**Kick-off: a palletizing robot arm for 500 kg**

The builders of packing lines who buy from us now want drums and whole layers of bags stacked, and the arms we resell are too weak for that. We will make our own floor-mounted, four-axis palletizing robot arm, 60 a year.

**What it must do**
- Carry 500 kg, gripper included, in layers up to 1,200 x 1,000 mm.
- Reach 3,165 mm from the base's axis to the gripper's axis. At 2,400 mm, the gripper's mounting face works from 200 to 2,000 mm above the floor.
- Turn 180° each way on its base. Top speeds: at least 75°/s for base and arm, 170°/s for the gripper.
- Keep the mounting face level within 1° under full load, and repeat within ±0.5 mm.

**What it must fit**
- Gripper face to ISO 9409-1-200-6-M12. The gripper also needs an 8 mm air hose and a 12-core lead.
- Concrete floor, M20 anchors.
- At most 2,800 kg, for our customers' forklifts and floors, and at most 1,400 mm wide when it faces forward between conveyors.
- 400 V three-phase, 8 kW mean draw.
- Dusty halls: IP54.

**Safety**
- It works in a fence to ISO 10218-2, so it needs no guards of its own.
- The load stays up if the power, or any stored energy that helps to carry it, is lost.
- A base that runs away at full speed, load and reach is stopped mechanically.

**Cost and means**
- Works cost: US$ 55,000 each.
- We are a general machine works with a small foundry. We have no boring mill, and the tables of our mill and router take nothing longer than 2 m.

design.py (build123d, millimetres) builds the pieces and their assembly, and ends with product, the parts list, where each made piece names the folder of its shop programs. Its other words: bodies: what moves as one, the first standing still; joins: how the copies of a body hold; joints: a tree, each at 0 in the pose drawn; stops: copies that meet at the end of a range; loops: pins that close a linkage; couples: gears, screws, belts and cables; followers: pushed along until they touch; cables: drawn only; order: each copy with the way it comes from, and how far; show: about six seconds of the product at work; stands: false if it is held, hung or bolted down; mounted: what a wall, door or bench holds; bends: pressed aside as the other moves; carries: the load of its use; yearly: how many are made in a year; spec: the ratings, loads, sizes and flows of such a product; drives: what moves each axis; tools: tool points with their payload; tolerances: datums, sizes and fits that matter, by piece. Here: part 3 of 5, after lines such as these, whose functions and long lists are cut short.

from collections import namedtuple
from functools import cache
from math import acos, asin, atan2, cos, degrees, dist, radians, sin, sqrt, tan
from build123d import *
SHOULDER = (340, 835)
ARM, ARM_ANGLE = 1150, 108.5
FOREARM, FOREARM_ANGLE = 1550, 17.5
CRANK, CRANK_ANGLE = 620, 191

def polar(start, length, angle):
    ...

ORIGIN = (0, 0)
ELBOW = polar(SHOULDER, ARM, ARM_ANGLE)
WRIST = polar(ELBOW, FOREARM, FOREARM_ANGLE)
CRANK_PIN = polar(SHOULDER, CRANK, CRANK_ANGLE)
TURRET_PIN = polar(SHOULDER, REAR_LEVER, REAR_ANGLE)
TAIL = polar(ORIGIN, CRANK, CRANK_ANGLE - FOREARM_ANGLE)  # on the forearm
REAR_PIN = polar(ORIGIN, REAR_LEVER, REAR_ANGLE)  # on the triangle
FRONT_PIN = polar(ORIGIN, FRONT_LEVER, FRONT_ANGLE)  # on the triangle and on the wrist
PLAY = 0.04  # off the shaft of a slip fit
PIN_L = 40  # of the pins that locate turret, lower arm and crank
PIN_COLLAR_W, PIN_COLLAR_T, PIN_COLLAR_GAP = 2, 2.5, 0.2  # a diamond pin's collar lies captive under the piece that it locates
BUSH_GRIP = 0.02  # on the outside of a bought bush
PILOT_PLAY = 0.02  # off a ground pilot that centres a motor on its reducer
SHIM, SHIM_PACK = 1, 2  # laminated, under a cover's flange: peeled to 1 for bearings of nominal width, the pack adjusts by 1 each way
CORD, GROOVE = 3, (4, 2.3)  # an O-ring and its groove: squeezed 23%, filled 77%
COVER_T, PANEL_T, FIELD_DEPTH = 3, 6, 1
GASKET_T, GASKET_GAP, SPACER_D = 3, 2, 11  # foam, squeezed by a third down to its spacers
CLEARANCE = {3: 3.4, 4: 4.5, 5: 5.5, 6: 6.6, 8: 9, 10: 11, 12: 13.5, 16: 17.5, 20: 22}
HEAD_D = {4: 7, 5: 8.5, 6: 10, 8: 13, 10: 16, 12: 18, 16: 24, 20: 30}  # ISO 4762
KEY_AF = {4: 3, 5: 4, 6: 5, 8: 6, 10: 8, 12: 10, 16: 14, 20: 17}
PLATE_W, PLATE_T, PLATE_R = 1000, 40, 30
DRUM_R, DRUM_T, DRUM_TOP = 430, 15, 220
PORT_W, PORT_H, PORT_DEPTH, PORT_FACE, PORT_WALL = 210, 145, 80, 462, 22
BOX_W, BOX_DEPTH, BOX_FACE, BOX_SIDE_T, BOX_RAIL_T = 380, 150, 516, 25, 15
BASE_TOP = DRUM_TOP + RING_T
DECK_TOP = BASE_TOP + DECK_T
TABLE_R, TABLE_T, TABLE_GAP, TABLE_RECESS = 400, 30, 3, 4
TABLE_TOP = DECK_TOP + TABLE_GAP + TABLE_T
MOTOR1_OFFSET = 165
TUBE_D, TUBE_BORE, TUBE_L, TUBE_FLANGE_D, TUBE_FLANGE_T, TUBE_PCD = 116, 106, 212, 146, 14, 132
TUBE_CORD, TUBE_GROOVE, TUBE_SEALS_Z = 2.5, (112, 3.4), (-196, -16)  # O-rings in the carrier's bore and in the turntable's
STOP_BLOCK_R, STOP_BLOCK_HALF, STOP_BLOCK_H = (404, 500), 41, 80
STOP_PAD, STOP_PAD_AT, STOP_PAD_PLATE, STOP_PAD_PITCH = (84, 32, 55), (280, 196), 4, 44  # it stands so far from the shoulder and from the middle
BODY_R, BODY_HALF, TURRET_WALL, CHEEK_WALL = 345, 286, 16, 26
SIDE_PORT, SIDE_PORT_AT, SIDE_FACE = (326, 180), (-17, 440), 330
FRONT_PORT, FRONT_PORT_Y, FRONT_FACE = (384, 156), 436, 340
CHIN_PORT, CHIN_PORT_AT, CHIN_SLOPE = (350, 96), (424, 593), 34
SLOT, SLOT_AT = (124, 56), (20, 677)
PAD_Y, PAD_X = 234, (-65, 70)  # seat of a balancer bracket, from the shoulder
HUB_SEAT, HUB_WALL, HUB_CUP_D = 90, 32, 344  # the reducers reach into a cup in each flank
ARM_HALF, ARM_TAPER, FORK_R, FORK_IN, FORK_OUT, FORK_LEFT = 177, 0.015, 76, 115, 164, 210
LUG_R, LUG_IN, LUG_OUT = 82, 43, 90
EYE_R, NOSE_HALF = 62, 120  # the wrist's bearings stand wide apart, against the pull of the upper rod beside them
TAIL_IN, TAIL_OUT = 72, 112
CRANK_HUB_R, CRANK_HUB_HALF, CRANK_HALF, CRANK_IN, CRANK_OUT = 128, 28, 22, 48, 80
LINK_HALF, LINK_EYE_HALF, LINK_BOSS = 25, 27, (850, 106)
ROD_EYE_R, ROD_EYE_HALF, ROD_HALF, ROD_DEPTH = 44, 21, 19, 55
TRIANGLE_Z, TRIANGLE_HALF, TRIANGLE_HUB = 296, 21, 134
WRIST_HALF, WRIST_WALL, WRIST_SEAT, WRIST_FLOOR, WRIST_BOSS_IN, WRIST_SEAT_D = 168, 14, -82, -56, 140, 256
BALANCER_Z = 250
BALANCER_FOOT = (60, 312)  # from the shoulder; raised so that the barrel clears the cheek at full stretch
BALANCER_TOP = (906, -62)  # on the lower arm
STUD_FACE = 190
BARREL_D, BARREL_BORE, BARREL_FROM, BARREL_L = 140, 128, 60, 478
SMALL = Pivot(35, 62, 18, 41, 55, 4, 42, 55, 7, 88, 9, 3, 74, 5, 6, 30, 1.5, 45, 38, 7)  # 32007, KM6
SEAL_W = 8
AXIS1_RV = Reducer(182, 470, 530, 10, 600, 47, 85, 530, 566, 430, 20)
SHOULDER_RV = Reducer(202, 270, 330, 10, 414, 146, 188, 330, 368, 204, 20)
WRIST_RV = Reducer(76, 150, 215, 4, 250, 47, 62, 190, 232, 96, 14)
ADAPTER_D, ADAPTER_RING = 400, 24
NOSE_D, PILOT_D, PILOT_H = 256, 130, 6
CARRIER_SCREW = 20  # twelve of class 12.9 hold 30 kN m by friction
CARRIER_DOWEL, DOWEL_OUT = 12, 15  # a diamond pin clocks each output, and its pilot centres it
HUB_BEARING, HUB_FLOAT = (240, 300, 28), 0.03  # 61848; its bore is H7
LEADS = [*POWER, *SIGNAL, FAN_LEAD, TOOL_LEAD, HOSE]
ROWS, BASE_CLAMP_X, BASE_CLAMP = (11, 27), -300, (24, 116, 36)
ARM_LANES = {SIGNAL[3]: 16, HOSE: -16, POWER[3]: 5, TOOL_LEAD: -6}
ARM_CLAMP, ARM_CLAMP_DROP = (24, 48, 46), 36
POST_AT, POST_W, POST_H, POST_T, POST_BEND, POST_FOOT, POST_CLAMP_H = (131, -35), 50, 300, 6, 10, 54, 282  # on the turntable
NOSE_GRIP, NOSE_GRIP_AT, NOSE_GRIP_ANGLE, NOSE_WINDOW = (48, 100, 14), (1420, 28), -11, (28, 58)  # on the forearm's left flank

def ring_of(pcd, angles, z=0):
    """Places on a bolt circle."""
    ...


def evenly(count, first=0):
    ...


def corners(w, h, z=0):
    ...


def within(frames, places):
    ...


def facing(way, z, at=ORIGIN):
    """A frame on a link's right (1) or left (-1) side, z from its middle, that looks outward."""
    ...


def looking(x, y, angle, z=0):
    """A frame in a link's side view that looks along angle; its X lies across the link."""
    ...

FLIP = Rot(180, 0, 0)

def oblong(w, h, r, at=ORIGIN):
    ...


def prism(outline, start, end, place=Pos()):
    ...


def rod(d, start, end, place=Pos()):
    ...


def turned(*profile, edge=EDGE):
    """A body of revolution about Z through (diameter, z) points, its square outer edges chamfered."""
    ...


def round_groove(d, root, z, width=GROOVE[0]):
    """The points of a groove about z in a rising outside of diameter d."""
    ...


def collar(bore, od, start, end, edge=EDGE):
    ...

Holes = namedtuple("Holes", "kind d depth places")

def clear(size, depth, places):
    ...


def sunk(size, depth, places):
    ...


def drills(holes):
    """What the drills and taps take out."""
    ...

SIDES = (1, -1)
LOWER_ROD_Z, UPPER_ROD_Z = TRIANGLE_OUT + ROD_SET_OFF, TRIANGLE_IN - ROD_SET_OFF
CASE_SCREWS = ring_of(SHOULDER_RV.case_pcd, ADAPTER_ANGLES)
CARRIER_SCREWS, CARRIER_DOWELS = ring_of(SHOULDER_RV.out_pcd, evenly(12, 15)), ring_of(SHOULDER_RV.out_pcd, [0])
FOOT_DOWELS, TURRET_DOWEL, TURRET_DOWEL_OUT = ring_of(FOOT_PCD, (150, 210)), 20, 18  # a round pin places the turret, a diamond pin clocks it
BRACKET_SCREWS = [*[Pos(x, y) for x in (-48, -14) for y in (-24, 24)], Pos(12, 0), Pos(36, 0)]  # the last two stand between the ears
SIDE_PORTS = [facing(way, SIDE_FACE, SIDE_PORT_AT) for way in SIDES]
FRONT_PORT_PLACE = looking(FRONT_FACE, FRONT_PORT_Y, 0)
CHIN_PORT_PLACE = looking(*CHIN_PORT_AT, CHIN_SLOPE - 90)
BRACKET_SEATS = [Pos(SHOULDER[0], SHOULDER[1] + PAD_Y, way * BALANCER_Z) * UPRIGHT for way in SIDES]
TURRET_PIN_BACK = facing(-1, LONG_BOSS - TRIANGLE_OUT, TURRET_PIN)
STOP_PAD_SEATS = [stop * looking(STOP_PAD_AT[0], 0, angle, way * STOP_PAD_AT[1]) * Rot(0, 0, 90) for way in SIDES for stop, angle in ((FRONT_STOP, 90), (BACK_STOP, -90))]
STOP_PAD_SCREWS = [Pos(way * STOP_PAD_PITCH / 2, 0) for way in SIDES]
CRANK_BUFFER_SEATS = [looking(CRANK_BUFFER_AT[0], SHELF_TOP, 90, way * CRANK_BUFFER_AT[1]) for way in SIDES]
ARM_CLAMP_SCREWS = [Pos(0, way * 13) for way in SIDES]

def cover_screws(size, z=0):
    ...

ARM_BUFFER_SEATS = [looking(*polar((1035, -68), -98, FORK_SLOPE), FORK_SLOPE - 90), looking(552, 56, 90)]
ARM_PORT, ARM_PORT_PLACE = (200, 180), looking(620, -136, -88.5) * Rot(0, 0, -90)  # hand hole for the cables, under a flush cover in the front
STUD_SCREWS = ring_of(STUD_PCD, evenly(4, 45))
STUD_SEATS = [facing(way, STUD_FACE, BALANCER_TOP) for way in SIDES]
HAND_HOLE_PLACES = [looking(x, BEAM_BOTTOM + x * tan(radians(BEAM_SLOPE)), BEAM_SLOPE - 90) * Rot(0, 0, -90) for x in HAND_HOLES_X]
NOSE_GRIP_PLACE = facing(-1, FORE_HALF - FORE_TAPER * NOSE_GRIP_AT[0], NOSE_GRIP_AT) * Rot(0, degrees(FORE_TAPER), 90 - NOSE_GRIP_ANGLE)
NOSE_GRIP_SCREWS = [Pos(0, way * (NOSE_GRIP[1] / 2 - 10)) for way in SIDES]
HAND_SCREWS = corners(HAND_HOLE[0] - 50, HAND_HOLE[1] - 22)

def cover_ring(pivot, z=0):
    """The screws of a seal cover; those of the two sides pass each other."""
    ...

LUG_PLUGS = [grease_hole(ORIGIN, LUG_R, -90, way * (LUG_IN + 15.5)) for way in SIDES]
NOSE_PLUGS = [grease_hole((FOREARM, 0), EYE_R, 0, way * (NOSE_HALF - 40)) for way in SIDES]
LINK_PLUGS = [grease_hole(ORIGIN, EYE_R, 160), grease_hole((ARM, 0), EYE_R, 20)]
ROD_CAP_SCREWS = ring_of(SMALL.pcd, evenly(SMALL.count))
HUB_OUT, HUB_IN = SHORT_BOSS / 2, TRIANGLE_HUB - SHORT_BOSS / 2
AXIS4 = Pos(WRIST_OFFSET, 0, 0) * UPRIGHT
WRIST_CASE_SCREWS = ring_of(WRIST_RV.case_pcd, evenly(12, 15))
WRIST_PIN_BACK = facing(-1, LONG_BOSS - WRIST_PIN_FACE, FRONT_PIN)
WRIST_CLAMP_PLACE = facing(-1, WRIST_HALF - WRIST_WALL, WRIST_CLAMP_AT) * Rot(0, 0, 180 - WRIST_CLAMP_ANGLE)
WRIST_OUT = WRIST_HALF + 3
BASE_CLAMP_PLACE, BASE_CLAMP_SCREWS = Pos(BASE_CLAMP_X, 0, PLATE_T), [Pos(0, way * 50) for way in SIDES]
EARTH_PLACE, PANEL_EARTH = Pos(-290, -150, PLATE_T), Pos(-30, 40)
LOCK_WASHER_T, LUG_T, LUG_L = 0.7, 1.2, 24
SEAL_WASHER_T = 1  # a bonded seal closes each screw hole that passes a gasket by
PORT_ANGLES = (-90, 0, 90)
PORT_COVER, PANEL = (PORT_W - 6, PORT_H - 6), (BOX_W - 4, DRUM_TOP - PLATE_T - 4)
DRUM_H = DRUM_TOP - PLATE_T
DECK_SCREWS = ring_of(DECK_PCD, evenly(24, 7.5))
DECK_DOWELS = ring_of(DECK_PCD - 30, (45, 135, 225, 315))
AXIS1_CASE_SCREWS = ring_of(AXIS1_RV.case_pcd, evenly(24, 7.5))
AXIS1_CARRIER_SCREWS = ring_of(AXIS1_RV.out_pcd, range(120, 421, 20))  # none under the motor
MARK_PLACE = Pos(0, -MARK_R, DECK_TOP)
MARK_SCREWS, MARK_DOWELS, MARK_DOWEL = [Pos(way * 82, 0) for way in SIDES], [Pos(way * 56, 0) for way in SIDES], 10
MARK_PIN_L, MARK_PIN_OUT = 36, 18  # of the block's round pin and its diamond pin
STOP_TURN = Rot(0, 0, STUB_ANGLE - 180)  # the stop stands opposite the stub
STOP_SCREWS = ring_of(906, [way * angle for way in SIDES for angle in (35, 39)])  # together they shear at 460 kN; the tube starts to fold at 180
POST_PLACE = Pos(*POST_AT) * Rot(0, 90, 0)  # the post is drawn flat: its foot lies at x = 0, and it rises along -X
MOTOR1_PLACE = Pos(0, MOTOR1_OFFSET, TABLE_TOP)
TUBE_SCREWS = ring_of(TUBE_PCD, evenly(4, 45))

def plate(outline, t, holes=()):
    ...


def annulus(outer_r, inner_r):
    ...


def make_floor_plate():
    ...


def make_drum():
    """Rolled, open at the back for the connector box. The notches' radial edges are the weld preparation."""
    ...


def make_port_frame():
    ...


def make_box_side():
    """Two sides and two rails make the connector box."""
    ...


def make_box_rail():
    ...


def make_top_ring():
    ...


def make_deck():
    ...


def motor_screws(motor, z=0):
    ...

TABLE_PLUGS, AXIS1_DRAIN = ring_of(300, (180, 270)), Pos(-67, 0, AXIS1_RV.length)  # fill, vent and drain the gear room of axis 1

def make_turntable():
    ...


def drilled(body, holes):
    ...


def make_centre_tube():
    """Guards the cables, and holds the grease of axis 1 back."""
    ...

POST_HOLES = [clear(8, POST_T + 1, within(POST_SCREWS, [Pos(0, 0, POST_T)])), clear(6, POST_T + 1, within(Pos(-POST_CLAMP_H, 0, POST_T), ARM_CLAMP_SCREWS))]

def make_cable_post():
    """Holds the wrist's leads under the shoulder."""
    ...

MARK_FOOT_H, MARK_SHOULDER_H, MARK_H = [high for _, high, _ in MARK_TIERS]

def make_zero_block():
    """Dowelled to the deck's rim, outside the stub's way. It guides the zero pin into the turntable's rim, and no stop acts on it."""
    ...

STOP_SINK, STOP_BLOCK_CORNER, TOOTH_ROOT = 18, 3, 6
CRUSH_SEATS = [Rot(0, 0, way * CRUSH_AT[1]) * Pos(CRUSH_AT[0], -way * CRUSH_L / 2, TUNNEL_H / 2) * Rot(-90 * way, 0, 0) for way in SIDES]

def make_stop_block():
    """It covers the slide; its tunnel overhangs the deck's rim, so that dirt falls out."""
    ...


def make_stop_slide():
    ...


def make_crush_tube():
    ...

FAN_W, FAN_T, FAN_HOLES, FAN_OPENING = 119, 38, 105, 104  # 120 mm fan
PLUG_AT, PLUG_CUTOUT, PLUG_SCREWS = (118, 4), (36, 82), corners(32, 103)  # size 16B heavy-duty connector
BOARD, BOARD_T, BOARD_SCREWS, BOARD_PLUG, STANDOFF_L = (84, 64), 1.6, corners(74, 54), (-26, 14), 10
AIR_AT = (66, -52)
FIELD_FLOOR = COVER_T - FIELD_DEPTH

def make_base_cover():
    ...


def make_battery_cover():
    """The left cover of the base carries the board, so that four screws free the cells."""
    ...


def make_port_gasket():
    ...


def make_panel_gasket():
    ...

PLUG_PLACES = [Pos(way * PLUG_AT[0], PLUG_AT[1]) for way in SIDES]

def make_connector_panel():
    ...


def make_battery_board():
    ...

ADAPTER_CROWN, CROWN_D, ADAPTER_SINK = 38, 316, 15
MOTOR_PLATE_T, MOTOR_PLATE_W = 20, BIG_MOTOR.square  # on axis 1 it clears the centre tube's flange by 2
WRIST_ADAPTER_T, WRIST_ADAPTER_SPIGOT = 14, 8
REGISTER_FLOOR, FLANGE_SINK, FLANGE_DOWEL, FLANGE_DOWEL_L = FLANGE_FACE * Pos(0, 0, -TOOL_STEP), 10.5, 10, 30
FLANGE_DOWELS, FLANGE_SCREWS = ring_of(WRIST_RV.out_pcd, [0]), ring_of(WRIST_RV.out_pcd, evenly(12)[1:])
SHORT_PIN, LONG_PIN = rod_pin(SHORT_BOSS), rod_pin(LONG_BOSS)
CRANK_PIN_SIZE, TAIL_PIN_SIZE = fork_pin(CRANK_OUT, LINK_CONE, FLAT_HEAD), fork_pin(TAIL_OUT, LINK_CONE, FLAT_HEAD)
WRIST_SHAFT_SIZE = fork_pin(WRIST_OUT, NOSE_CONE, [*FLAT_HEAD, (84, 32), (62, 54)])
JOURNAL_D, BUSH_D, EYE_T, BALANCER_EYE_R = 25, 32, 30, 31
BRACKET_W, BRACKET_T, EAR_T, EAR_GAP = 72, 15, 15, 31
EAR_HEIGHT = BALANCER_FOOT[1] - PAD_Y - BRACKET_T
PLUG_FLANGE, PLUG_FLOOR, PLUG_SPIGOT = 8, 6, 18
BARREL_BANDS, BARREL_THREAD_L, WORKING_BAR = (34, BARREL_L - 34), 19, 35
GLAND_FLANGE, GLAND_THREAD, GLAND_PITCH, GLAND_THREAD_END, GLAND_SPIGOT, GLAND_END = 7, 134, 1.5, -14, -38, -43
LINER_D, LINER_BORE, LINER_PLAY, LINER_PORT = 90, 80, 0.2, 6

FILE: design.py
LINER_FIT, LINER_RA = "H8", 0.2  # the bore is honed for the piston's seal
LINER_L = BARREL_L - PLUG_FLOOR + GLAND_SPIGOT - 0.5
LINER_RING, GLAND_RING = (LINER_D + LINER_PLAY - 2 * GROOVE[1], 6), (BARREL_BORE - 2 * GROOVE[1], -32)  # root and place of each O-ring's groove
ROD_D, ROD_PLAY, CHROME, ROD_THREAD, ROD_STUD = 35, 0.08, 0.02, 20, 22  # the chrome takes up half of the play
WIPER, GUIDE_BUSH, ROD_SEAL, THROAT = (45, 7), (45, 30), (43, 6), (35.4, 6)
EYE_NECK, SEAL_PLAY = 40, 0.5
PISTON_D, PISTON_T, PISTON_SEAL, GUIDE_STRIP = 79.4, 42, (70, 7), (1.5, 6)
ARM_PIN = polar(polar(SHOULDER, BALANCER_TOP[0], ARM_ANGLE), BALANCER_TOP[1], ARM_ANGLE + 90)
FOOT_PIN = (SHOULDER[0] + BALANCER_FOOT[0], SHOULDER[1] + BALANCER_FOOT[1])
BALANCER_L = dist(FOOT_PIN, ARM_PIN)
BALANCER_ANGLE = degrees(atan2(ARM_PIN[1] - FOOT_PIN[1], ARM_PIN[0] - FOOT_PIN[0]))
ROD_L = 438  # between its shoulders
FOOT_HOLES = [clear(10, BRACKET_T + 1, within(Pos(0, 0, BRACKET_T), BRACKET_SCREWS))]
FOOT_PIN_SCREWS = ring_of(40, (90, 270))
EAR_HOLES = [Holes("ream", JOURNAL_D, EAR_T + 1, [Pos(0, 0, EAR_T)]), Holes("tap", 6, EAR_T + 1, within(Pos(0, 0, EAR_T), FOOT_PIN_SCREWS))]


def make_bracket_foot():
    return plate(oblong(PAD_X[1] - PAD_X[0], BRACKET_W, 8, (sum(PAD_X) / 2, 0)), BRACKET_T, FOOT_HOLES)


def make_bracket_ear():
    """Its origin is the pin."""
    with BuildSketch() as outline:
        with BuildLine():
            crown = CenterArc(ORIGIN, 28, -20, 165)
            Polyline(crown @ 1, (-58, -EAR_HEIGHT), (6, -EAR_HEIGHT), crown @ 0)
        make_face()
    return plate(outline.sketch, EAR_T, EAR_HOLES)


def eye(neck, width):
    """A plate eye about its pin, whose neck runs along +X."""
    with BuildSketch() as outline:
        with BuildLine():
            crown = CenterArc(ORIGIN, BALANCER_EYE_R, 90, 180)
            Polyline(crown @ 1, (neck, -width / 2), (neck, width / 2), crown @ 0)
        make_face()
        Circle(BUSH_D / 2, mode=Mode.SUBTRACT)
    return plate(outline.sketch, EYE_T)


def make_barrel_eye():
    return eye(BARREL_FROM - PLUG_FLANGE, 2 * BALANCER_EYE_R)


ROD_EYE_HOLES = [Holes("tap", ROD_THREAD, EYE_NECK - 10, [Pos(EYE_NECK, 0, EYE_T / 2) * Rot(0, 90, 0)])]


def make_rod_eye():
    return drilled(eye(EYE_NECK, 2 * BALANCER_EYE_R), ROD_EYE_HOLES)


def make_barrel():
    root, core, thread_end = BARREL_D - 2, GLAND_THREAD - GLAND_PITCH, BARREL_L - BARREL_THREAD_L
    bands = [p for z in BARREL_BANDS for p in round_groove(BARREL_D, root, z, 6)]
    return turned((BARREL_BORE, 0), (BARREL_D, 0), *bands, (BARREL_D, BARREL_L), (GLAND_THREAD, BARREL_L), (GLAND_THREAD, thread_end),
                  (core, thread_end), (core, thread_end - 3), (BARREL_BORE, thread_end - 8))


BREATHER_PLACE = Pos(28, 0, -PLUG_FLANGE) * FLIP  # the room under the piston breathes and drains here
PLUG_HOLES = [Holes("tap", 10, PLUG_FLANGE + PLUG_FLOOR + 1, [BREATHER_PLACE])]


def make_barrel_plug():
    """Its weld is gas-tight; the liner stands in its recess."""
    spigot, recess = BARREL_BORE - 0.4, LINER_D + LINER_PLAY
    return drilled(turned((0, -PLUG_FLANGE), (BARREL_D, -PLUG_FLANGE), (BARREL_D, 0), (spigot, 0), (spigot, PLUG_SPIGOT), (recess + 1.6, PLUG_SPIGOT), (recess, PLUG_SPIGOT - 2.5),
                          (recess, PLUG_FLOOR), (0, PLUG_FLOOR)), PLUG_HOLES)


LINER_HOLES = [Holes("drill", LINER_PORT, (LINER_D - LINER_BORE) / 2 + 1, [looking(*polar(ORIGIN, LINER_D / 2, angle), angle, LINER_L - 10) for angle in evenly(4)])]


def make_liner():
    """Its bore is honed from end to end. Its ports lead the gas to the jacket; the piston's seal stops short of them."""
    return drilled(turned((LINER_BORE, 0), (LINER_D, 0), *round_groove(LINER_D, *LINER_RING), (LINER_D, LINER_L), (LINER_BORE + 2, LINER_L), (LINER_BORE, LINER_L - 3)), LINER_HOLES)


VALVE_PLACE, VALVE_L = Pos(0, (LINER_D + BARREL_BORE) / 4, GLAND_FLANGE), 16
GLAND_HOLES = [Holes("spot", 8, 8, ring_of(66, (0, 180), GLAND_FLANGE)),  # for the pin spanner
               Holes("blind", 10, VALVE_L + 3, [VALVE_PLACE]), Holes("drill", 5, GLAND_FLANGE - GLAND_SPIGOT + 1, [VALVE_PLACE])]
WIPER_FLOOR = GLAND_FLANGE - WIPER[1]
SEAL_TOP = WIPER_FLOOR - THROAT[1]
BUSH_TOP = SEAL_TOP - ROD_SEAL[1] - SEAL_PLAY


def make_gland():
    """It centres the liner. The guide bush is pressed in from inside, and shuts the rod's seal in."""
    spigot, pilot, relief = BARREL_BORE - LINER_PLAY, LINER_BORE - LINER_PLAY, GLAND_THREAD - 2.3
    (wiper, _), (throat, _), (bush, _), (seal, _) = WIPER, THROAT, GUIDE_BUSH, ROD_SEAL
    return drilled(turned((bush, GLAND_END), (pilot, GLAND_END), (pilot, GLAND_SPIGOT), (spigot, GLAND_SPIGOT), *round_groove(spigot, *GLAND_RING), (spigot, GLAND_THREAD_END),
                          (GLAND_THREAD, GLAND_THREAD_END), (GLAND_THREAD, -4), (relief, -4), (relief, 0), (BARREL_D, 0), (BARREL_D, GLAND_FLANGE), (wiper, GLAND_FLANGE),
                          (wiper, WIPER_FLOOR), (throat, WIPER_FLOOR), (throat, SEAL_TOP), (seal, SEAL_TOP), (seal, BUSH_TOP), (bush, BUSH_TOP)), GLAND_HOLES)


def make_balancer_rod():
    od, neck = ROD_D - ROD_PLAY, ROD_THREAD - 3.6
    half = [(0, -ROD_STUD), (ROD_THREAD - 3, -ROD_STUD), (ROD_THREAD, 1.5 - ROD_STUD), (ROD_THREAD, -5), (neck, -5), (neck, 0), (od, 0)]
    return turned(*half, *[(d, ROD_L - z) for d, z in reversed(half)])


PISTON_HOLES = [Holes("blind", ROD_THREAD, ROD_STUD + 4, [Pos()]), Holes("spot", 8, 8, within(Pos(0, 0, -PISTON_T) * FLIP, ring_of(50, (0, 180))))]  # for the pin spanner
STRIP_ROOT, STRIP_AT, PISTON_SEAL_AT = LINER_BORE - 2 * GUIDE_STRIP[0] - 0.1, -30, -12


def make_piston():
    """The rod's thread is blind, so that no gas passes it. A guide strip keeps it off the liner."""
    return drilled(turned((0, -PISTON_T), (PISTON_D, -PISTON_T), *round_groove(PISTON_D, STRIP_ROOT, STRIP_AT, GUIDE_STRIP[1] + 0.2),
                          *round_groove(PISTON_D, PISTON_SEAL[0], PISTON_SEAL_AT, PISTON_SEAL[1] + SEAL_PLAY), (PISTON_D, 0), (0, 0)), PISTON_HOLES)


STUD_FLANGE = (76, 10)
STUD_SHOULDER = BALANCER_Z - EYE_T / 2 - 0.2 - STUD_FACE
STUD_END = STUD_SHOULDER + EYE_T + 0.4
STUD_HOLES = [clear(8, STUD_FLANGE[1] + 1, within(Pos(0, 0, STUD_FLANGE[1]), STUD_SCREWS)), Holes("blind", 10, 20, [Pos(0, 0, STUD_END)])]
CLEVIS_W = EAR_GAP + 2 * EAR_T
FOOT_PIN_HEAD = (54, 6)
FOOT_PIN_HOLES = [clear(6, FOOT_PIN_HEAD[1] + 1, within(Pos(0, 0, FOOT_PIN_HEAD[1]), FOOT_PIN_SCREWS))]
END_WASHER = (46, 6)


def make_balancer_stud():
    journal = JOURNAL_D - PLAY
    return drilled(turned((0, -18), (30 - PLAY, -18), (30 - PLAY, 0), (STUD_FLANGE[0], 0), STUD_FLANGE, (40, STUD_FLANGE[1]), (40, STUD_SHOULDER),
                          (journal, STUD_SHOULDER), (journal, STUD_END), (0, STUD_END)), STUD_HOLES)


def make_foot_pin():
    journal = JOURNAL_D - PLAY
    return drilled(turned((0, -CLEVIS_W), (journal, -CLEVIS_W), (journal, 0), (FOOT_PIN_HEAD[0], 0), FOOT_PIN_HEAD, (0, FOOT_PIN_HEAD[1])), FOOT_PIN_HOLES)


def make_end_washer():
    return collar(CLEARANCE[10], END_WASHER[0], 0, END_WASHER[1], 0)

# ================================================================ bought units
# Screws, bearings, seals, nuts, fan, connectors and motor flanges have their standards' sizes.
@cache
def cap_screw(d, length):
    with BuildPart() as part:
        add(turned((0, -length), (d - 1.2, -length), (d, 0.6 - length), (d, 0), (HEAD_D[d], 0), (HEAD_D[d], 0.9 * d), (HEAD_D[d] - 0.18 * d, d), (0, d), edge=0))
        with BuildSketch(Plane.XY.offset(d)):
            RegularPolygon(KEY_AF[d] / 2, 6, major_radius=False)
        extrude(amount=-0.55 * d, mode=Mode.SUBTRACT)
    return part.part


def dowel(d, length):
    return collar(0, d, 0, length, d / 10)


def diamond_pin(d, head, length=PIN_L):
    """The shank is pressed in to the collar. The head bears on two lands that look along Y, and gives way along X, where the next pin or the pilot lies."""
    land, waist, shank = d / 5, 0.6 * d, length - head - PIN_COLLAR_GAP
    with BuildPart() as part:
        add(turned((0, 0), (d, 0), (d, shank), (d - PLAY, shank), (d - PLAY, length), (0, length), edge=d / 10))
        with BuildSketch(Plane.XY.offset(shank)):
            Circle(d)
            rise = sqrt(d * d - land * land) / 2
            Polygon((waist / 2, 0), (land / 2, rise), (0, 0.7 * d), (-land / 2, rise), (-waist / 2, 0), (-land / 2, -rise), (0, -0.7 * d), (land / 2, -rise), align=None, mode=Mode.SUBTRACT)
        extrude(amount=length - shank, mode=Mode.SUBTRACT)
        add(collar(0, d + 2 * PIN_COLLAR_W, shank - PIN_COLLAR_T, shank))
    return part.part


def raceway(p, z):
    return p.bore + 0.62 * (p.od - p.bore) + 2 * z * tan(radians(15))


def bearing_cone(p):
    """Inner ring with its rollers; the small end stands on z = 0."""
    small, large, rollers = p.bore + 0.32 * (p.od - p.bore), p.bore + 0.55 * (p.od - p.bore), 0.74 * p.width
    return turned((p.bore, 0), (small, 0), (small, 2), (raceway(p, 2), 2), (raceway(p, rollers), rollers), (large, p.width - 2), (large, p.width), (p.bore, p.width))


def bearing_cup(p):
    width = 0.76 * p.width
    return turned((raceway(p, 0) + 0.04, 0), (p.od, 0), (p.od, width), (raceway(p, width) + 0.04, width))


def lip_seal(bore, od, width=SEAL_W):
    """The lip is drawn 0.2 into its shaft."""
    return turned((bore + 3, width), (od, width), (od, 0), (od - 4, 0), (od - 4, width - 2), (bore + 6, width - 2), (bore + 4, 1), (bore + 1, 1), (bore - 0.4, 2.5), edge=0)


def u_cup(bore, od, width):
    """It opens toward +Z, and its lips are drawn 0.6 into the faces that they seal."""
    middle = (bore + od) / 2
    return turned((bore, 0), (od, 0), (od + 1.2, width - 1), (od, width), (middle + 1, width), (middle, width / 2), (middle - 1, width), (bore, width), (bore - 1.2, width - 1), edge=0)


def screw_plug(length):
    with BuildPart() as part:
        add(collar(0, 10, -length, 0))
        with BuildSketch():
            RegularPolygon(2.5, 6, major_radius=False)
        extrude(amount=-3.5, mode=Mode.SUBTRACT)
    return part.part


def bush(bore, od, length):
    return collar(bore, od + BUSH_GRIP, 0, length)


def locknut(p):
    with BuildPart() as part:
        add(turned((p.thread, 0), (p.nut_face, 0), (p.nut_d, (p.nut_d - p.nut_face) / 2 * tan(radians(30))), (p.nut_d, p.nut_t), (p.thread, p.nut_t)))
        with PolarLocations(p.nut_d / 2, 4):
            Box(p.nut_d / 12, p.nut_d / 10, 3 * p.nut_t, mode=Mode.SUBTRACT)
    return part.part


def make_hub_bearing_inner():
    bore, od, width = HUB_BEARING
    return turned((bore, 0), (bore + 18, 0), (bore + 18, 7), (od - 14, 7), (od - 14, width - 7), (bore + 18, width - 7), (bore + 18, width), (bore, width))


def make_hub_bearing_outer():
    bore, od, width = HUB_BEARING
    return turned((od - 18, 0), (od, 0), (od, width), (od - 18, width), (od - 18, width - 6.95), (od - 13.95, width - 6.95), (od - 13.95, 6.95), (od - 18, 6.95))


# A servo's flange face lies on z = 0, its shaft points to -z and its sockets to -x.
def motor_sockets(m):
    return [Pos(-m.square / 2, 0, z) * Rot(0, -90, 0) for z in (0.55 * m.length, 0.85 * m.length)]


SOCKET_L = 26


def motor_stator(m):
    notch, bore = m.square / 2 - m.pcd / 2 * cos(radians(45)) + HEAD_D[m.screw] / 2 + 2, 0.56 * m.square
    with BuildPart() as part:
        extrude(oblong(m.square, m.square, 5), amount=m.length)
        add([prism(oblong(2 * notch, 2 * notch, notch / 2), m.flange_t, m.length + 1, p) for p in corners(m.square, m.square)], mode=Mode.SUBTRACT)
        add(prism(oblong(m.square + 2, m.square + 2, 1) - oblong(m.square - 2, m.square - 2, 4), 0.92 * m.length, 0.92 * m.length + 1), mode=Mode.SUBTRACT)
        add(collar(0, m.pilot_d - PILOT_PLAY, -3.2, 1))
        add([rod(d, -2, SOCKET_L, p) for d, p in zip((0.22 * m.square, 0.16 * m.square), motor_sockets(m))])
        add([rod(m.shaft_d + 5.04, -4, m.length + 1), rod(bore, 0.12 * m.length, 0.66 * m.length), rod(0.72 * m.square, 0.74 * m.length, 0.94 * m.length)], mode=Mode.SUBTRACT)
        add(drills([clear(m.screw, m.flange_t + 1, motor_screws(m, m.flange_t))]), mode=Mode.SUBTRACT)
    return part.part


def key_place(m):
    return Pos(m.shaft_d / 2, 0, 4 + m.key[2] / 2 - m.shaft_l)


def parallel_key(m):
    """DIN 6885 A."""
    w, h, length = m.key
    with BuildPart() as part:
        with BuildSketch(Plane.YZ.offset(-0.62 * h)):
            SlotOverall(length, w, rotation=90)
        extrude(amount=h)
    return part.part


def shaft_tap(m):
    return [Holes("blind", m.screw, 2.2 * m.screw, [Pos(0, 0, -m.shaft_l) * FLIP])]


def motor_rotor(m):
    journal, core, start, end = m.shaft_d + 5, 0.56 * m.square - 2, 0.12 * m.length + 0.05, 0.66 * m.length - 0.05
    with BuildPart() as part:
        add(turned((0, -m.shaft_l), (m.shaft_d, -m.shaft_l), (m.shaft_d, -4), (journal, -4), (journal, start), (core, start), (core, end), (journal, end),
                   (journal, m.length + 12), (0, m.length + 12)))
        add(parallel_key(m).moved(key_place(m)), mode=Mode.SUBTRACT)
        add(drills(shaft_tap(m)), mode=Mode.SUBTRACT)
    return part.part


def motor_brake(m):
    return collar(m.shaft_d + 5.2, 0.72 * m.square, 0.74 * m.length, 0.94 * m.length)


def motor_encoder(m):
    return turned((m.shaft_d + 6, m.length), (m.cap_d, m.length), (m.cap_d, m.length + m.cap_l), (0, m.length + m.cap_l), (0, m.length + 13), (m.shaft_d + 6, m.length + 13), edge=3)


def input_gear(m, hub_d, gear_d, gear_l):
    """Drawn where it sits on the motor's shaft; the teeth are left plain"""
    w, h, _ = m.key
    tip = -m.shaft_l - gear_l
    with BuildPart() as part:
        add(turned((m.shaft_d, -8), (hub_d, -8), (hub_d, -m.shaft_l - 6), (gear_d, -m.shaft_l - 6), (gear_d, tip), (HEAD_D[m.screw] + 2, tip), (HEAD_D[m.screw] + 2, -m.shaft_l - 8),
                   (CLEARANCE[m.screw], -m.shaft_l - 8), (CLEARANCE[m.screw], -m.shaft_l), (m.shaft_d, -m.shaft_l)))
        add(prism(oblong(0.8 * h, w, 0.2, (m.shaft_d / 2, 0)), -m.shaft_l + 1, 0), mode=Mode.SUBTRACT)
    return part.part


# A reducer's output face lies on z = 0. The gear train between the two main bearings is drawn as part of the carrier
def race_spans(r):
    """Adapters close the backs of the other reducers; that of axis 1 has a second lip seal there."""
    first, last = r.body_from + SEAL_W + 3, r.length - (SEAL_W + 3 if r is AXIS1_RV else 1)
    return (first, first + r.race), (last - r.race, last)


def o_ring_at(r):
    return (r.flange_to + r.length) / 2


def reducer_case(r, holes):
    (_, a), (b, _) = race_spans(r)
    seat, pins = r.carrier_d + 1.6 * r.race, r.carrier_d + r.race
    body, back, groove = r.body_d - PLAY, r.back_d - PLAY, o_ring_at(r)
    seal = [(back, groove - 2), (back - 4.8, groove - 2), (back - 4.8, groove + 2), (back, groove + 2)] if r is not AXIS1_RV else []
    top = r.flange_to + ADAPTER_RING
    rim = [(r.flange_d, top), (ADAPTER_D + 1, top), (ADAPTER_D + 1, r.flange_to)] if r is SHOULDER_RV else [(r.flange_d, r.flange_to)]
    return drilled(turned((seat, r.body_from), (body, r.body_from), (body, r.flange_from), (r.flange_d, r.flange_from), *rim, (back, r.flange_to), *seal,
                          (back, r.length), (seat, r.length), (seat, b), (pins, b), (pins, a), (seat, a)), holes)


def reducer_carrier(r, inside, holes):
    (_, a), (b, _) = race_spans(r)
    od, discs = r.carrier_d - PLAY, r.carrier_d + r.race - 0.2
    return drilled(turned(*inside, (od, a + 0.05), (discs, a + 0.05), (discs, b - 0.05), (od, b - 0.05), (od, r.length)), holes)


def main_bearing(r):
    """Angular-contact ball bearing."""
    return collar(r.carrier_d, r.carrier_d + 1.6 * r.race, 0, r.race)


def output_seal(r):
    return lip_seal(r.carrier_d, r.carrier_d + 1.6 * r.race)


def o_ring(bore, cord=CORD):
    with BuildPart() as part:
        Torus((bore + cord) / 2, cord / 2)
    return part.part


def case_o_ring(r):
    return o_ring(r.back_d - 4.8)


def shim(p):
    screws = ROD_CAP_SCREWS if p is SMALL else cover_ring(p)
    return plate(annulus(p.cover_d / 2, p.od / 2 + 0.2), SHIM, [clear(p.screw, 1, within(Pos(0, 0, SHIM), screws))])


CARRIER_GRIP = 90
SHOULDER_CASE_HOLES = [clear(16, SHOULDER_RV.flange_to - SHOULDER_RV.flange_from + 1, within(Pos(0, 0, SHOULDER_RV.flange_to), CASE_SCREWS))]
SHOULDER_CARRIER_HOLES = [sunk(CARRIER_SCREW, SHOULDER_RV.length - CARRIER_GRIP, within(Pos(0, 0, SHOULDER_RV.length), CARRIER_SCREWS)),
                          clear(CARRIER_SCREW, SHOULDER_RV.length + 1, within(Pos(0, 0, SHOULDER_RV.length), CARRIER_SCREWS)),
                          Holes("spot", CARRIER_DOWEL, DOWEL_OUT + 2, within(FLIP, CARRIER_DOWELS))]
AXIS1_CASE_HOLES = [Holes("tap", 16, AXIS1_RV.flange_to - AXIS1_RV.flange_from, within(Pos(0, 0, AXIS1_RV.flange_from) * FLIP, AXIS1_CASE_SCREWS))]
AXIS1_CARRIER_HOLES = [Holes("blind", 16, 30, within(FLIP, AXIS1_CARRIER_SCREWS)), Holes("tap", 10, 23, [AXIS1_DRAIN])]
WRIST_CASE_HOLES = [Holes("tap", 8, WRIST_RV.flange_to - WRIST_RV.flange_from, within(Pos(0, 0, WRIST_RV.flange_to), WRIST_CASE_SCREWS))]
WRIST_CARRIER_HOLES = [Holes("blind", 10, 20, within(FLIP, FLANGE_SCREWS)), Holes("spot", FLANGE_DOWEL, DOWEL_OUT + 2, within(FLIP, FLANGE_DOWELS))]


def make_shoulder_carrier():
    r, pilot = SHOULDER_RV, PILOT_D - PLAY
    return reducer_carrier(r, [(57, r.length), (57, r.length - 72), (0, r.length - 72), (0, -PILOT_H), (pilot, -PILOT_H), (pilot, 0), (NOSE_D, 0), (NOSE_D, 8), (r.carrier_d - PLAY, 8)], SHOULDER_CARRIER_HOLES)


def make_axis_1_carrier():
    r = AXIS1_RV
    return reducer_carrier(r, [(TUBE_D + 0.2, r.length), (TUBE_D + 0.2, 160), (150.1, 160), (150.1, 58), (396, 58), (396, 0), (r.carrier_d - PLAY, 0)], AXIS1_CARRIER_HOLES)


def make_centre_gear():
    wheel = 2 * (MOTOR1_OFFSET - 27) - 1
    return turned((TUBE_D + 6, 36), (wheel, 36), (wheel, 57.95), (150, 57.95), (150, 159), (TUBE_D + 6, 159))


def make_wrist_carrier():
    r = WRIST_RV
    return reducer_carrier(r, [(39, r.length), (39, 18), (8, 18), (8, 0), (r.carrier_d - PLAY, 0)], WRIST_CARRIER_HOLES)


def buffer(b):
    return turned((0, -b.stud_l), (b.stud, -b.stud_l), (b.stud, 0), (b.d, 0), (b.d, 0.9 * b.h), (b.d - 0.2 * b.h, b.h), (0, b.h), edge=0)


def make_stop_pad():
    """Its screws bear on the steel plate that it is bonded to."""
    length, width, high = STOP_PAD
    with BuildPart() as part:
        extrude(oblong(length, width, 3), amount=high)
        fillet(part.faces().sort_by(Axis.Z)[-1].edges(), 2)
        tops = within(Pos(0, 0, high), STOP_PAD_SCREWS)
        add(drills([Holes("flat", 11, high - STOP_PAD_PLATE, tops), clear(6, high + 1, tops)]), mode=Mode.SUBTRACT)
    return part.part


def make_earth_lug():
    with BuildPart() as part:
        with BuildSketch():
            Circle(6)
            with Locations((-LUG_L / 2, 0)):
                Rectangle(LUG_L, 7)
            Circle(3.2, mode=Mode.SUBTRACT)
        extrude(amount=LUG_T)
        add(rod(7, -LUG_L, -12, Pos(0, 0, 4) * Rot(0, 90, 0)))
    return part.part


def make_slot_grommet():
    """Lines the slot where a shoulder motor's cables leave the turret; it is 1 mm larger than the slot."""
    with BuildPart() as part:
        with BuildSketch():
            SlotOverall(SLOT[0] + 1, SLOT[1] + 1)
            SlotOverall(SLOT[0] - 6, SLOT[1] - 6, mode=Mode.SUBTRACT)
        extrude(amount=2 - CHEEK_WALL)
    return part.part


def make_fan():
    """Frame, motor and grille."""
    with BuildPart() as part:
        extrude(oblong(FAN_W, FAN_W, 6), amount=-FAN_T)
        add([collar(d, d + 9, -FAN_T - 1, 1, 0) for d in range(48, 110, 13)], mode=Mode.SUBTRACT)
        with Locations((0, 0, -FAN_T / 2)):
            Box(FAN_W - 2, 5, FAN_T)
            Box(5, FAN_W - 2, FAN_T)
        add(drills(FAN_THREADS), mode=Mode.SUBTRACT)
    return part.part


FAN_THREADS = [Holes("blind", 4, 10, corners(FAN_HOLES, FAN_HOLES))]


def connector_gasket(t=1.5):
    """Lies in a recess of the housing, which squeezes it by a fifth."""
    with BuildPart() as part:
        with BuildSketch():
            RectangleRounded(PLUG_CUTOUT[0] + 6, PLUG_CUTOUT[1] + 6, 6)
            RectangleRounded(*PLUG_CUTOUT, 3, mode=Mode.SUBTRACT)
        extrude(amount=t)
    return part.part


def make_connector():
    """Bulkhead housing with its insert, and the hood of the cabinet's cable latched on."""
    with BuildPart() as part:
        extrude(oblong(44, 114, 4), amount=5)
        extrude(oblong(43, 92, 5), amount=70)
        extrude(oblong(43, 92, 5).moved(Pos(0, 0, 70)), amount=65, taper=5)
        add(rod(30, 130, 148))
        extrude(oblong(PLUG_CUTOUT[0] + 7, PLUG_CUTOUT[1] + 7, 6), amount=1.2, mode=Mode.SUBTRACT)
        add(prism(oblong(PLUG_CUTOUT[0] - 2, PLUG_CUTOUT[1] - 2, 3), -14, 1))
        add([rod(CLEARANCE[4], -1, 6, p) for p in PLUG_SCREWS], mode=Mode.SUBTRACT)
    return part.part


UNION_O_RING, UNION_GROOVE = (15, 2), 1.6


def make_air_union():
    return turned((6, -18), (14, -18), (14, UNION_GROOVE), (19.6, UNION_GROOVE), (19.6, 0), (22, 0), (22, 100), (6, 100))


def hex_nut(d, across_flats, height):
    with BuildPart() as part:
        with BuildSketch():
            RegularPolygon(across_flats / 2, 6, major_radius=False)
            Circle(d / 2, mode=Mode.SUBTRACT)
        extrude(amount=height)
    return part.part


def make_air_fitting():
    return turned((5, -9), (10, -9), (10, 0), (17, 0), (17, 22), (8, 22), (8, 6), (5, 6))


def make_tool_socket():
    """Its head lies on the wrist's floor; the gripper's plug goes in from below."""
    return turned((0, 16), (12, 16), (12, 5), (22, 5), (22, 0), (16, 0), (16, -28), (12, -28), (12, -18), (0, -18))


def make_base_clamp():
    with BuildPart() as part:
        extrude(oblong(*BASE_CLAMP[:2], 3), amount=BASE_CLAMP[2])
        add([rod(lead.d, -20, 20, Pos(0, lead.y, ROWS[lead.row]) * Rot(0, 90, 0)) for lead in LEADS], mode=Mode.SUBTRACT)
        add([rod(CLEARANCE[6], -1, 50, place) for place in BASE_CLAMP_SCREWS], mode=Mode.SUBTRACT)
    return part.part


ARM_CLAMP_THREADS = [Holes("blind", 6, 14, ARM_CLAMP_SCREWS)]


def make_arm_clamp():
    """It is screwed from behind to a cover or a wall."""
    with BuildPart() as part:
        extrude(oblong(*ARM_CLAMP[:2], 3), amount=-ARM_CLAMP[2])
        add([rod(lead.d, -20, 20, Pos(0, y, -ARM_CLAMP_DROP) * Rot(0, 90, 0)) for lead, y in ARM_LANES.items()], mode=Mode.SUBTRACT)
        add(drills(ARM_CLAMP_THREADS), mode=Mode.SUBTRACT)
    return part.part


def make_nose_grip():
    """Closes the forearm's window, and keeps the leads off its edges."""
    with BuildPart() as part:
        extrude(oblong(*NOSE_GRIP[:2], 10), amount=NOSE_GRIP[2])
        add([rod(lead.d, -1, NOSE_GRIP[2] + 1, Pos(0, y)) for lead, y in ARM_LANES.items()], mode=Mode.SUBTRACT)
        add(drills([clear(6, NOSE_GRIP[2] + 1, within(Pos(0, 0, NOSE_GRIP[2]), NOSE_GRIP_SCREWS))]), mode=Mode.SUBTRACT)
    return part.part


def make_standoff():
    return collar(3, 5.5, 0, STANDOFF_L, 0)


def pan_screw(length):
    return turned((0, -length), (3, -length), (3, 0), (5.6, 0), (5.6, 1.1), (3.2, 2.4), (0, 2.4), edge=0)


# ================================================================ where everything stands
def side_view(at, angle=0, z=0):
    return Pos(at[0], 0, at[1]) * Rot(0, -angle, 0) * Rot(90, 0, 0) * Pos(0, 0, z)


def up(z):
    return Pos(0, 0, z)


def shifted(a, b):
    return (a[0] + b[0], a[1] + b[1])


def drum_port(angle, face, z):
    return Rot(0, 0, angle) * Location(Plane((face, 0, z), x_dir=(0, 1, 0), z_dir=(1, 0, 0)))


def box_wall(angle, half):
    return box_face * Rot(0, 0, angle) * Location(Plane((half, 0, -BOX_DEPTH / 2), x_dir=(0, 0, 1), z_dir=(-1, 0, 0)))


at_turret = side_view(ORIGIN)
at_arm = side_view(SHOULDER, ARM_ANGLE)
at_crank = side_view(SHOULDER, CRANK_ANGLE)
at_link = side_view(CRANK_PIN, ARM_ANGLE)
at_forearm = side_view(ELBOW, FOREARM_ANGLE)
at_triangle = side_view(ELBOW, 0, TRIANGLE_Z)
at_lower_rod = side_view(TURRET_PIN, ARM_ANGLE, LOWER_ROD_Z)
at_upper_rod = side_view(shifted(ELBOW, FRONT_PIN), FOREARM_ANGLE, UPPER_ROD_Z)
at_wrist = side_view(WRIST)

ports = [drum_port(angle, PORT_FACE, PLATE_T + PORT_H / 2) for angle in PORT_ANGLES]
box_face = drum_port(180, BOX_FACE, PLATE_T + DRUM_H / 2)
*lids, panel = within([*ports, box_face], [up(GASKET_GAP)])
board = lids[2] * FLIP * up(STANDOFF_L)
earth_points = [EARTH_PLACE, panel * PANEL_EARTH * Rot(0, 180, 0)]
slots = within(at_turret, [facing(way, BODY_HALF - 1, SLOT_AT) for way in SIDES])
side_ports, fan_port, chin_port = within(at_turret, SIDE_PORTS), at_turret * FRONT_PORT_PLACE, at_turret * CHIN_PORT_PLACE
arm_port, hand_holes = at_arm * ARM_PORT_PLACE, within(at_forearm, HAND_HOLE_PLACES)
post, nose_grip = up(TABLE_TOP) * POST_PLACE, at_forearm * NOSE_GRIP_PLACE
arm_clamps = [arm_port, *hand_holes, post * Pos(-POST_CLAMP_H, 0), at_wrist * WRIST_CLAMP_PLACE]
cover_screw_places = within([  # base, turret, lower arm, forearm
    *within(lids, cover_screws(PORT_COVER)),
    *within(side_ports, cover_screws(SIDE_PORT)), *within(fan_port, cover_screws(FRONT_PORT)), *within(chin_port, cover_screws(CHIN_PORT)),
    *within(arm_port, cover_screws(ARM_PORT)), *within(hand_holes, HAND_SCREWS)], [up(COVER_T)])

reducer_1 = up(DECK_TOP + TABLE_GAP + TABLE_RECESS) * FLIP
turret_pins = within(up(TABLE_TOP + TURRET_DOWEL_OUT - PIN_L), FOOT_DOWELS)
mark_pins = within(MARK_PLACE * up(MARK_PIN_OUT - MARK_PIN_L), MARK_DOWELS)
cases = [at_turret * facing(way, HUB_SEAT, SHOULDER) for way in SIDES]  # axes 2 and 3
carriers = [at_arm * facing(1, HUB_SEAT), at_crank * facing(-1, HUB_SEAT)]
adapters = within(cases, [up(SHOULDER_RV.flange_to)])
motor_plates = [MOTOR1_PLACE, *within(adapters, [up(ADAPTER_CROWN)])]
motors = within(motor_plates, [up(MOTOR_PLATE_T)])  # axes 1, 2 and 3
reducer_4 = at_wrist * AXIS4 * up(WRIST_SEAT - WRIST_RV.flange_to)
adapter_4 = at_wrist * AXIS4 * up(WRIST_FLOOR)
motor_4 = adapter_4 * up(WRIST_ADAPTER_T) * Rot(0, 0, -90)  # its sockets look to the left, out of the forearm's way

# Rod eyes: on the turret, the triangle's rear, the triangle's front and the wrist. Each looks toward its cap.
rod_eyes = [at_lower_rod, at_lower_rod * Pos(ARM, 0), at_upper_rod * FLIP, at_upper_rod * Pos(FOREARM, 0)]
rod_pins = [at_turret * TURRET_PIN_BACK, at_triangle * facing(-1, HUB_OUT, REAR_PIN), at_triangle * facing(1, HUB_OUT, FRONT_PIN), at_wrist * WRIST_PIN_BACK]
rod_pin_sizes = [LONG_PIN, SHORT_PIN, SHORT_PIN, LONG_PIN]
small_mouths = within(rod_eyes, [facing(way, ROD_EYE_HALF) for way in SIDES])
# Fork pivots: crank pin, tail pin and wrist shaft.
fork_pins = [at_crank * facing(1, CRANK_OUT, (CRANK, 0)), at_forearm * facing(1, TAIL_OUT, TAIL), at_wrist * facing(1, WRIST_OUT)]
fork_pin_sizes = [CRANK_PIN_SIZE, TAIL_PIN_SIZE, WRIST_SHAFT_SIZE]
fork_nuts = [pin * up(-size.nut_at) for pin, size in zip(fork_pins, fork_pin_sizes)]
medium_mouths = [*within(at_link, [facing(way, LINK_EYE_HALF, (x, 0)) for x in (0, ARM) for way in SIDES]),
                 *within(at_forearm, [facing(way, NOSE_HALF, (FOREARM, 0)) for way in SIDES])]
# The elbow: both lugs of the forearm, then the triangle's inner and outer face.
elbow = at_arm * Pos(ARM, 0)
elbow_head = elbow * facing(-1, FORK_LEFT)
large_mouths = [*within(at_forearm, [facing(way, LUG_OUT) for way in SIDES]), at_triangle * facing(-1, HUB_IN), at_triangle * facing(1, HUB_OUT)]

brackets, studs = within(at_turret, BRACKET_SEATS), within(at_arm, STUD_SEATS)
clevises = [side_view(FOOT_PIN, 0, way * BALANCER_Z) for way in SIDES]
foot_pins = [clevis * facing(way, CLEVIS_W / 2) for clevis, way in zip(clevises, SIDES)]
balancers = [side_view(FOOT_PIN, BALANCER_ANGLE, way * BALANCER_Z) for way in SIDES]
barrels = within(balancers, [Rot(0, 90, 0)])
barrel_eyes = within(balancers, [up(-EYE_T / 2)])
balancer_eyes = within(balancers, [Pos(BALANCER_L, 0, -EYE_T / 2) * Rot(0, 0, 180)])
rod_feet = within(barrels, [up(BALANCER_L - EYE_NECK - ROD_L)])
glands = within(barrels, [up(BARREL_FROM + BARREL_L)])
IN_GROOVE = up(CORD / 2 - GROOVE[1])
buffer_seats, stop_pad_seats = [*within(at_arm, ARM_BUFFER_SEATS), *within(at_turret, CRANK_BUFFER_SEATS)], within(at_turret, STOP_PAD_SEATS)
stop_block = up(DECK_TOP) * STOP_TURN
crush_seats = within(stop_block, CRUSH_SEATS)
eye_plugs = [*within(at_link, LINK_PLUGS), *within(at_forearm, LUG_PLUGS + NOSE_PLUGS)]


def put(piece, frames, *places):
    """Copies of a piece at each place within each frame."""
    return [place * piece for place in within(frames, list(places) or [Pos()])]


def races(pivot):
    return up(-pivot.spigot) * FLIP


def seal_seat(pivot):
    return up(pivot.cover_t - pivot.seal_w)


def pivot_seal(pivot):
    return lip_seal(pivot.sleeve, pivot.seal_od, pivot.seal_w)


def race_places(r):
    return [up(start) for start, _ in race_spans(r)]


def gear_screw(m):
    return up(-m.shaft_l - 8) * FLIP


if __name__ == "__main__":
    assembly = Compound(children=[
        make_floor_plate(),  # Floor plate-1
        up(PLATE_T) * make_drum(),  # Drum-1
        *put(make_port_frame(), ports, up(-PORT_DEPTH)),  # Port frame
        *[box_wall(angle, BOX_W / 2) * make_box_side() for angle in (0, 180)],  # Box side
        *[box_wall(angle, DRUM_H / 2) * make_box_rail() for angle in (270, 90)],  # Box rail
        up(DRUM_TOP) * make_top_ring(),  # Top ring-1
        up(BASE_TOP) * make_deck(),  # Deck-1
        *put(dowel(8, 40), up(BASE_TOP - 23), *DECK_DOWELS),  # Deck dowel
        *put(cap_screw(12, 45), up(DECK_TOP - 13), *DECK_SCREWS),  # Deck screw
        MARK_PLACE * make_zero_block(),  # Zero block-1
        *put(cap_screw(10, 35), MARK_PLACE * up(MARK_FOOT_H), *MARK_SCREWS),  # Zero block screw
        mark_pins[0] * dowel(MARK_DOWEL, MARK_PIN_L),  # Zero block dowel-1
        mark_pins[1] * diamond_pin(MARK_DOWEL, MARK_PIN_OUT, MARK_PIN_L),  # Zero block diamond pin-1
        stop_block * make_stop_block(),  # Stop block-1
        *put(cap_screw(16, 80), stop_block * up(STOP_BLOCK_H - STOP_SINK), *STOP_SCREWS),  # Stop block screw
        stop_block * make_stop_slide(),  # Stop slide-1
        *put(make_crush_tube(), crush_seats),  # Crush tube
        *put(make_base_cover(), lids[:2]),  # Base cover
        lids[2] * make_battery_cover(),  # Battery cover-1
        *put(make_port_gasket(), lids, up(-GASKET_T)),  # Port gasket
        panel * up(-GASKET_T) * make_panel_gasket(),  # Panel gasket-1

        *put(collar(6.4, SPACER_D, 0, GASKET_GAP, 0), [*within(ports, cover_screws(PORT_COVER)), *within(box_face, cover_screws(PANEL))]),  # Gasket spacer
        *put(cap_screw(6, 16), panel * up(PANEL_T), *cover_screws(PANEL)),  # Panel screw
        *put(collar(6.4, 11, 0, LOCK_WASHER_T, 0), earth_points),  # Toothed washer
        *put(make_earth_lug(), earth_points, up(LOCK_WASHER_T)),  # Earth lug
        EARTH_PLACE * up(LOCK_WASHER_T + LUG_T) * cap_screw(6, 12),  # Earth screw-1
        panel * PANEL_EARTH * up(PANEL_T) * collar(6, 11, 0, SEAL_WASHER_T, 0),  # Earth screw seal-1
        panel * PANEL_EARTH * up(PANEL_T + SEAL_WASHER_T) * cap_screw(6, 16),  # Panel earth screw-1
        earth_points[1] * up(LOCK_WASHER_T + LUG_T) * hex_nut(6, 10, 5.2),  # Earth nut-1
        *put(connector_gasket(), panel * up(PANEL_T), *PLUG_PLACES),  # Connector gasket
        panel * Pos(*AIR_AT, PANEL_T + UNION_GROOVE / 2) * o_ring(*UNION_O_RING),  # Union O-ring-1
        panel * make_connector_panel(),  # Connector panel-1
        *put(make_connector(), panel * up(PANEL_T), PLUG_PLACES[0]),  # Power connector
        *put(make_connector(), panel * up(PANEL_T), PLUG_PLACES[1]),  # Signal connector
        *put(cap_screw(4, 16), within(panel * up(PANEL_T + 5), PLUG_PLACES), *PLUG_SCREWS),  # Connector screw
        *put(collar(4, 8, 0, SEAL_WASHER_T, 0), within(within(panel, PLUG_PLACES), PLUG_SCREWS), FLIP),  # Connector screw seal
        *put(hex_nut(4, 7, 3.2), within(within(panel, PLUG_PLACES), PLUG_SCREWS), FLIP * up(SEAL_WASHER_T)),  # Connector nut
        panel * Pos(*AIR_AT, PANEL_T) * make_air_union(),  # Air union-1
        panel * Pos(*AIR_AT) * FLIP * hex_nut(14, 17, 5),  # Union nut-1
        *put(make_standoff(), lids[2] * FLIP, *BOARD_SCREWS),  # Standoff
        board * make_battery_board(),  # Battery board-1
        *put(collar(3, 7, 0, SEAL_WASHER_T, 0), lids[2] * up(FIELD_FLOOR), *BOARD_SCREWS),  # Standoff screw seal
        *put(pan_screw(6), lids[2] * up(FIELD_FLOOR + SEAL_WASHER_T), *BOARD_SCREWS),  # Standoff screw
        *put(pan_screw(6), board * up(BOARD_T), *BOARD_SCREWS),  # Board screw
        *put(cap_screw(6, 12), cover_screw_places),  # Cover screw
        BASE_CLAMP_PLACE * make_base_clamp(),  # Base cable clamp-1
        *put(cap_screw(6, 45), BASE_CLAMP_PLACE * up(BASE_CLAMP[2]), *BASE_CLAMP_SCREWS),  # Base clamp screw
        *put(make_arm_clamp(), arm_clamps),  # Arm cable clamp
        *put(cap_screw(6, 12), within(arm_clamps[:3], [up(COVER_T)]), *ARM_CLAMP_SCREWS),  # Arm clamp screw
        post * make_cable_post(),  # Cable post-1
        *put(cap_screw(8, 20), post, *POST_HOLES[0].places),  # Post screw
        *put(cap_screw(6, 16), post, *POST_HOLES[1].places),  # Post clamp screw
        nose_grip * make_nose_grip(),  # Nose cable grip-1
        *put(cap_screw(6, 25), nose_grip * up(NOSE_GRIP[2]), *NOSE_GRIP_SCREWS),  # Nose grip screw
        *put(cap_screw(6, 25), arm_clamps[4] * up(WRIST_WALL), *ARM_CLAMP_SCREWS),  # Wrist clamp screw

        reducer_1 * reducer_case(AXIS1_RV, AXIS1_CASE_HOLES),  # Axis 1 case-1
        reducer_1 * make_axis_1_carrier(),  # Axis 1 carrier-1
        reducer_1 * make_centre_gear(),  # Centre gear-1
        *put(main_bearing(AXIS1_RV), reducer_1, *race_places(AXIS1_RV)),  # Axis 1 main bearing
        *put(output_seal(AXIS1_RV), reducer_1, up(AXIS1_RV.body_from + SEAL_W) * FLIP, up(AXIS1_RV.length - SEAL_W)),  # Axis 1 seal
        *put(cap_screw(16, 55), up(DECK_TOP - 17), *AXIS1_CASE_SCREWS),  # Axis 1 case screw
        up(TABLE_TOP - TABLE_T) * make_turntable(),  # Turntable-1
        *put(cap_screw(16, 50), up(TABLE_TOP), *AXIS1_CARRIER_SCREWS),  # Turntable screw
        up(TABLE_TOP) * make_centre_tube(),  # Centre tube-1
        *put(cap_screw(6, 25), up(TABLE_TOP + TUBE_FLANGE_T + COVER_T), *TUBE_SCREWS),  # Tube screw
        *put(o_ring(TUBE_GROOVE[0], TUBE_CORD), [up(TABLE_TOP + z) for z in TUBE_SEALS_Z]),  # Tube O-ring
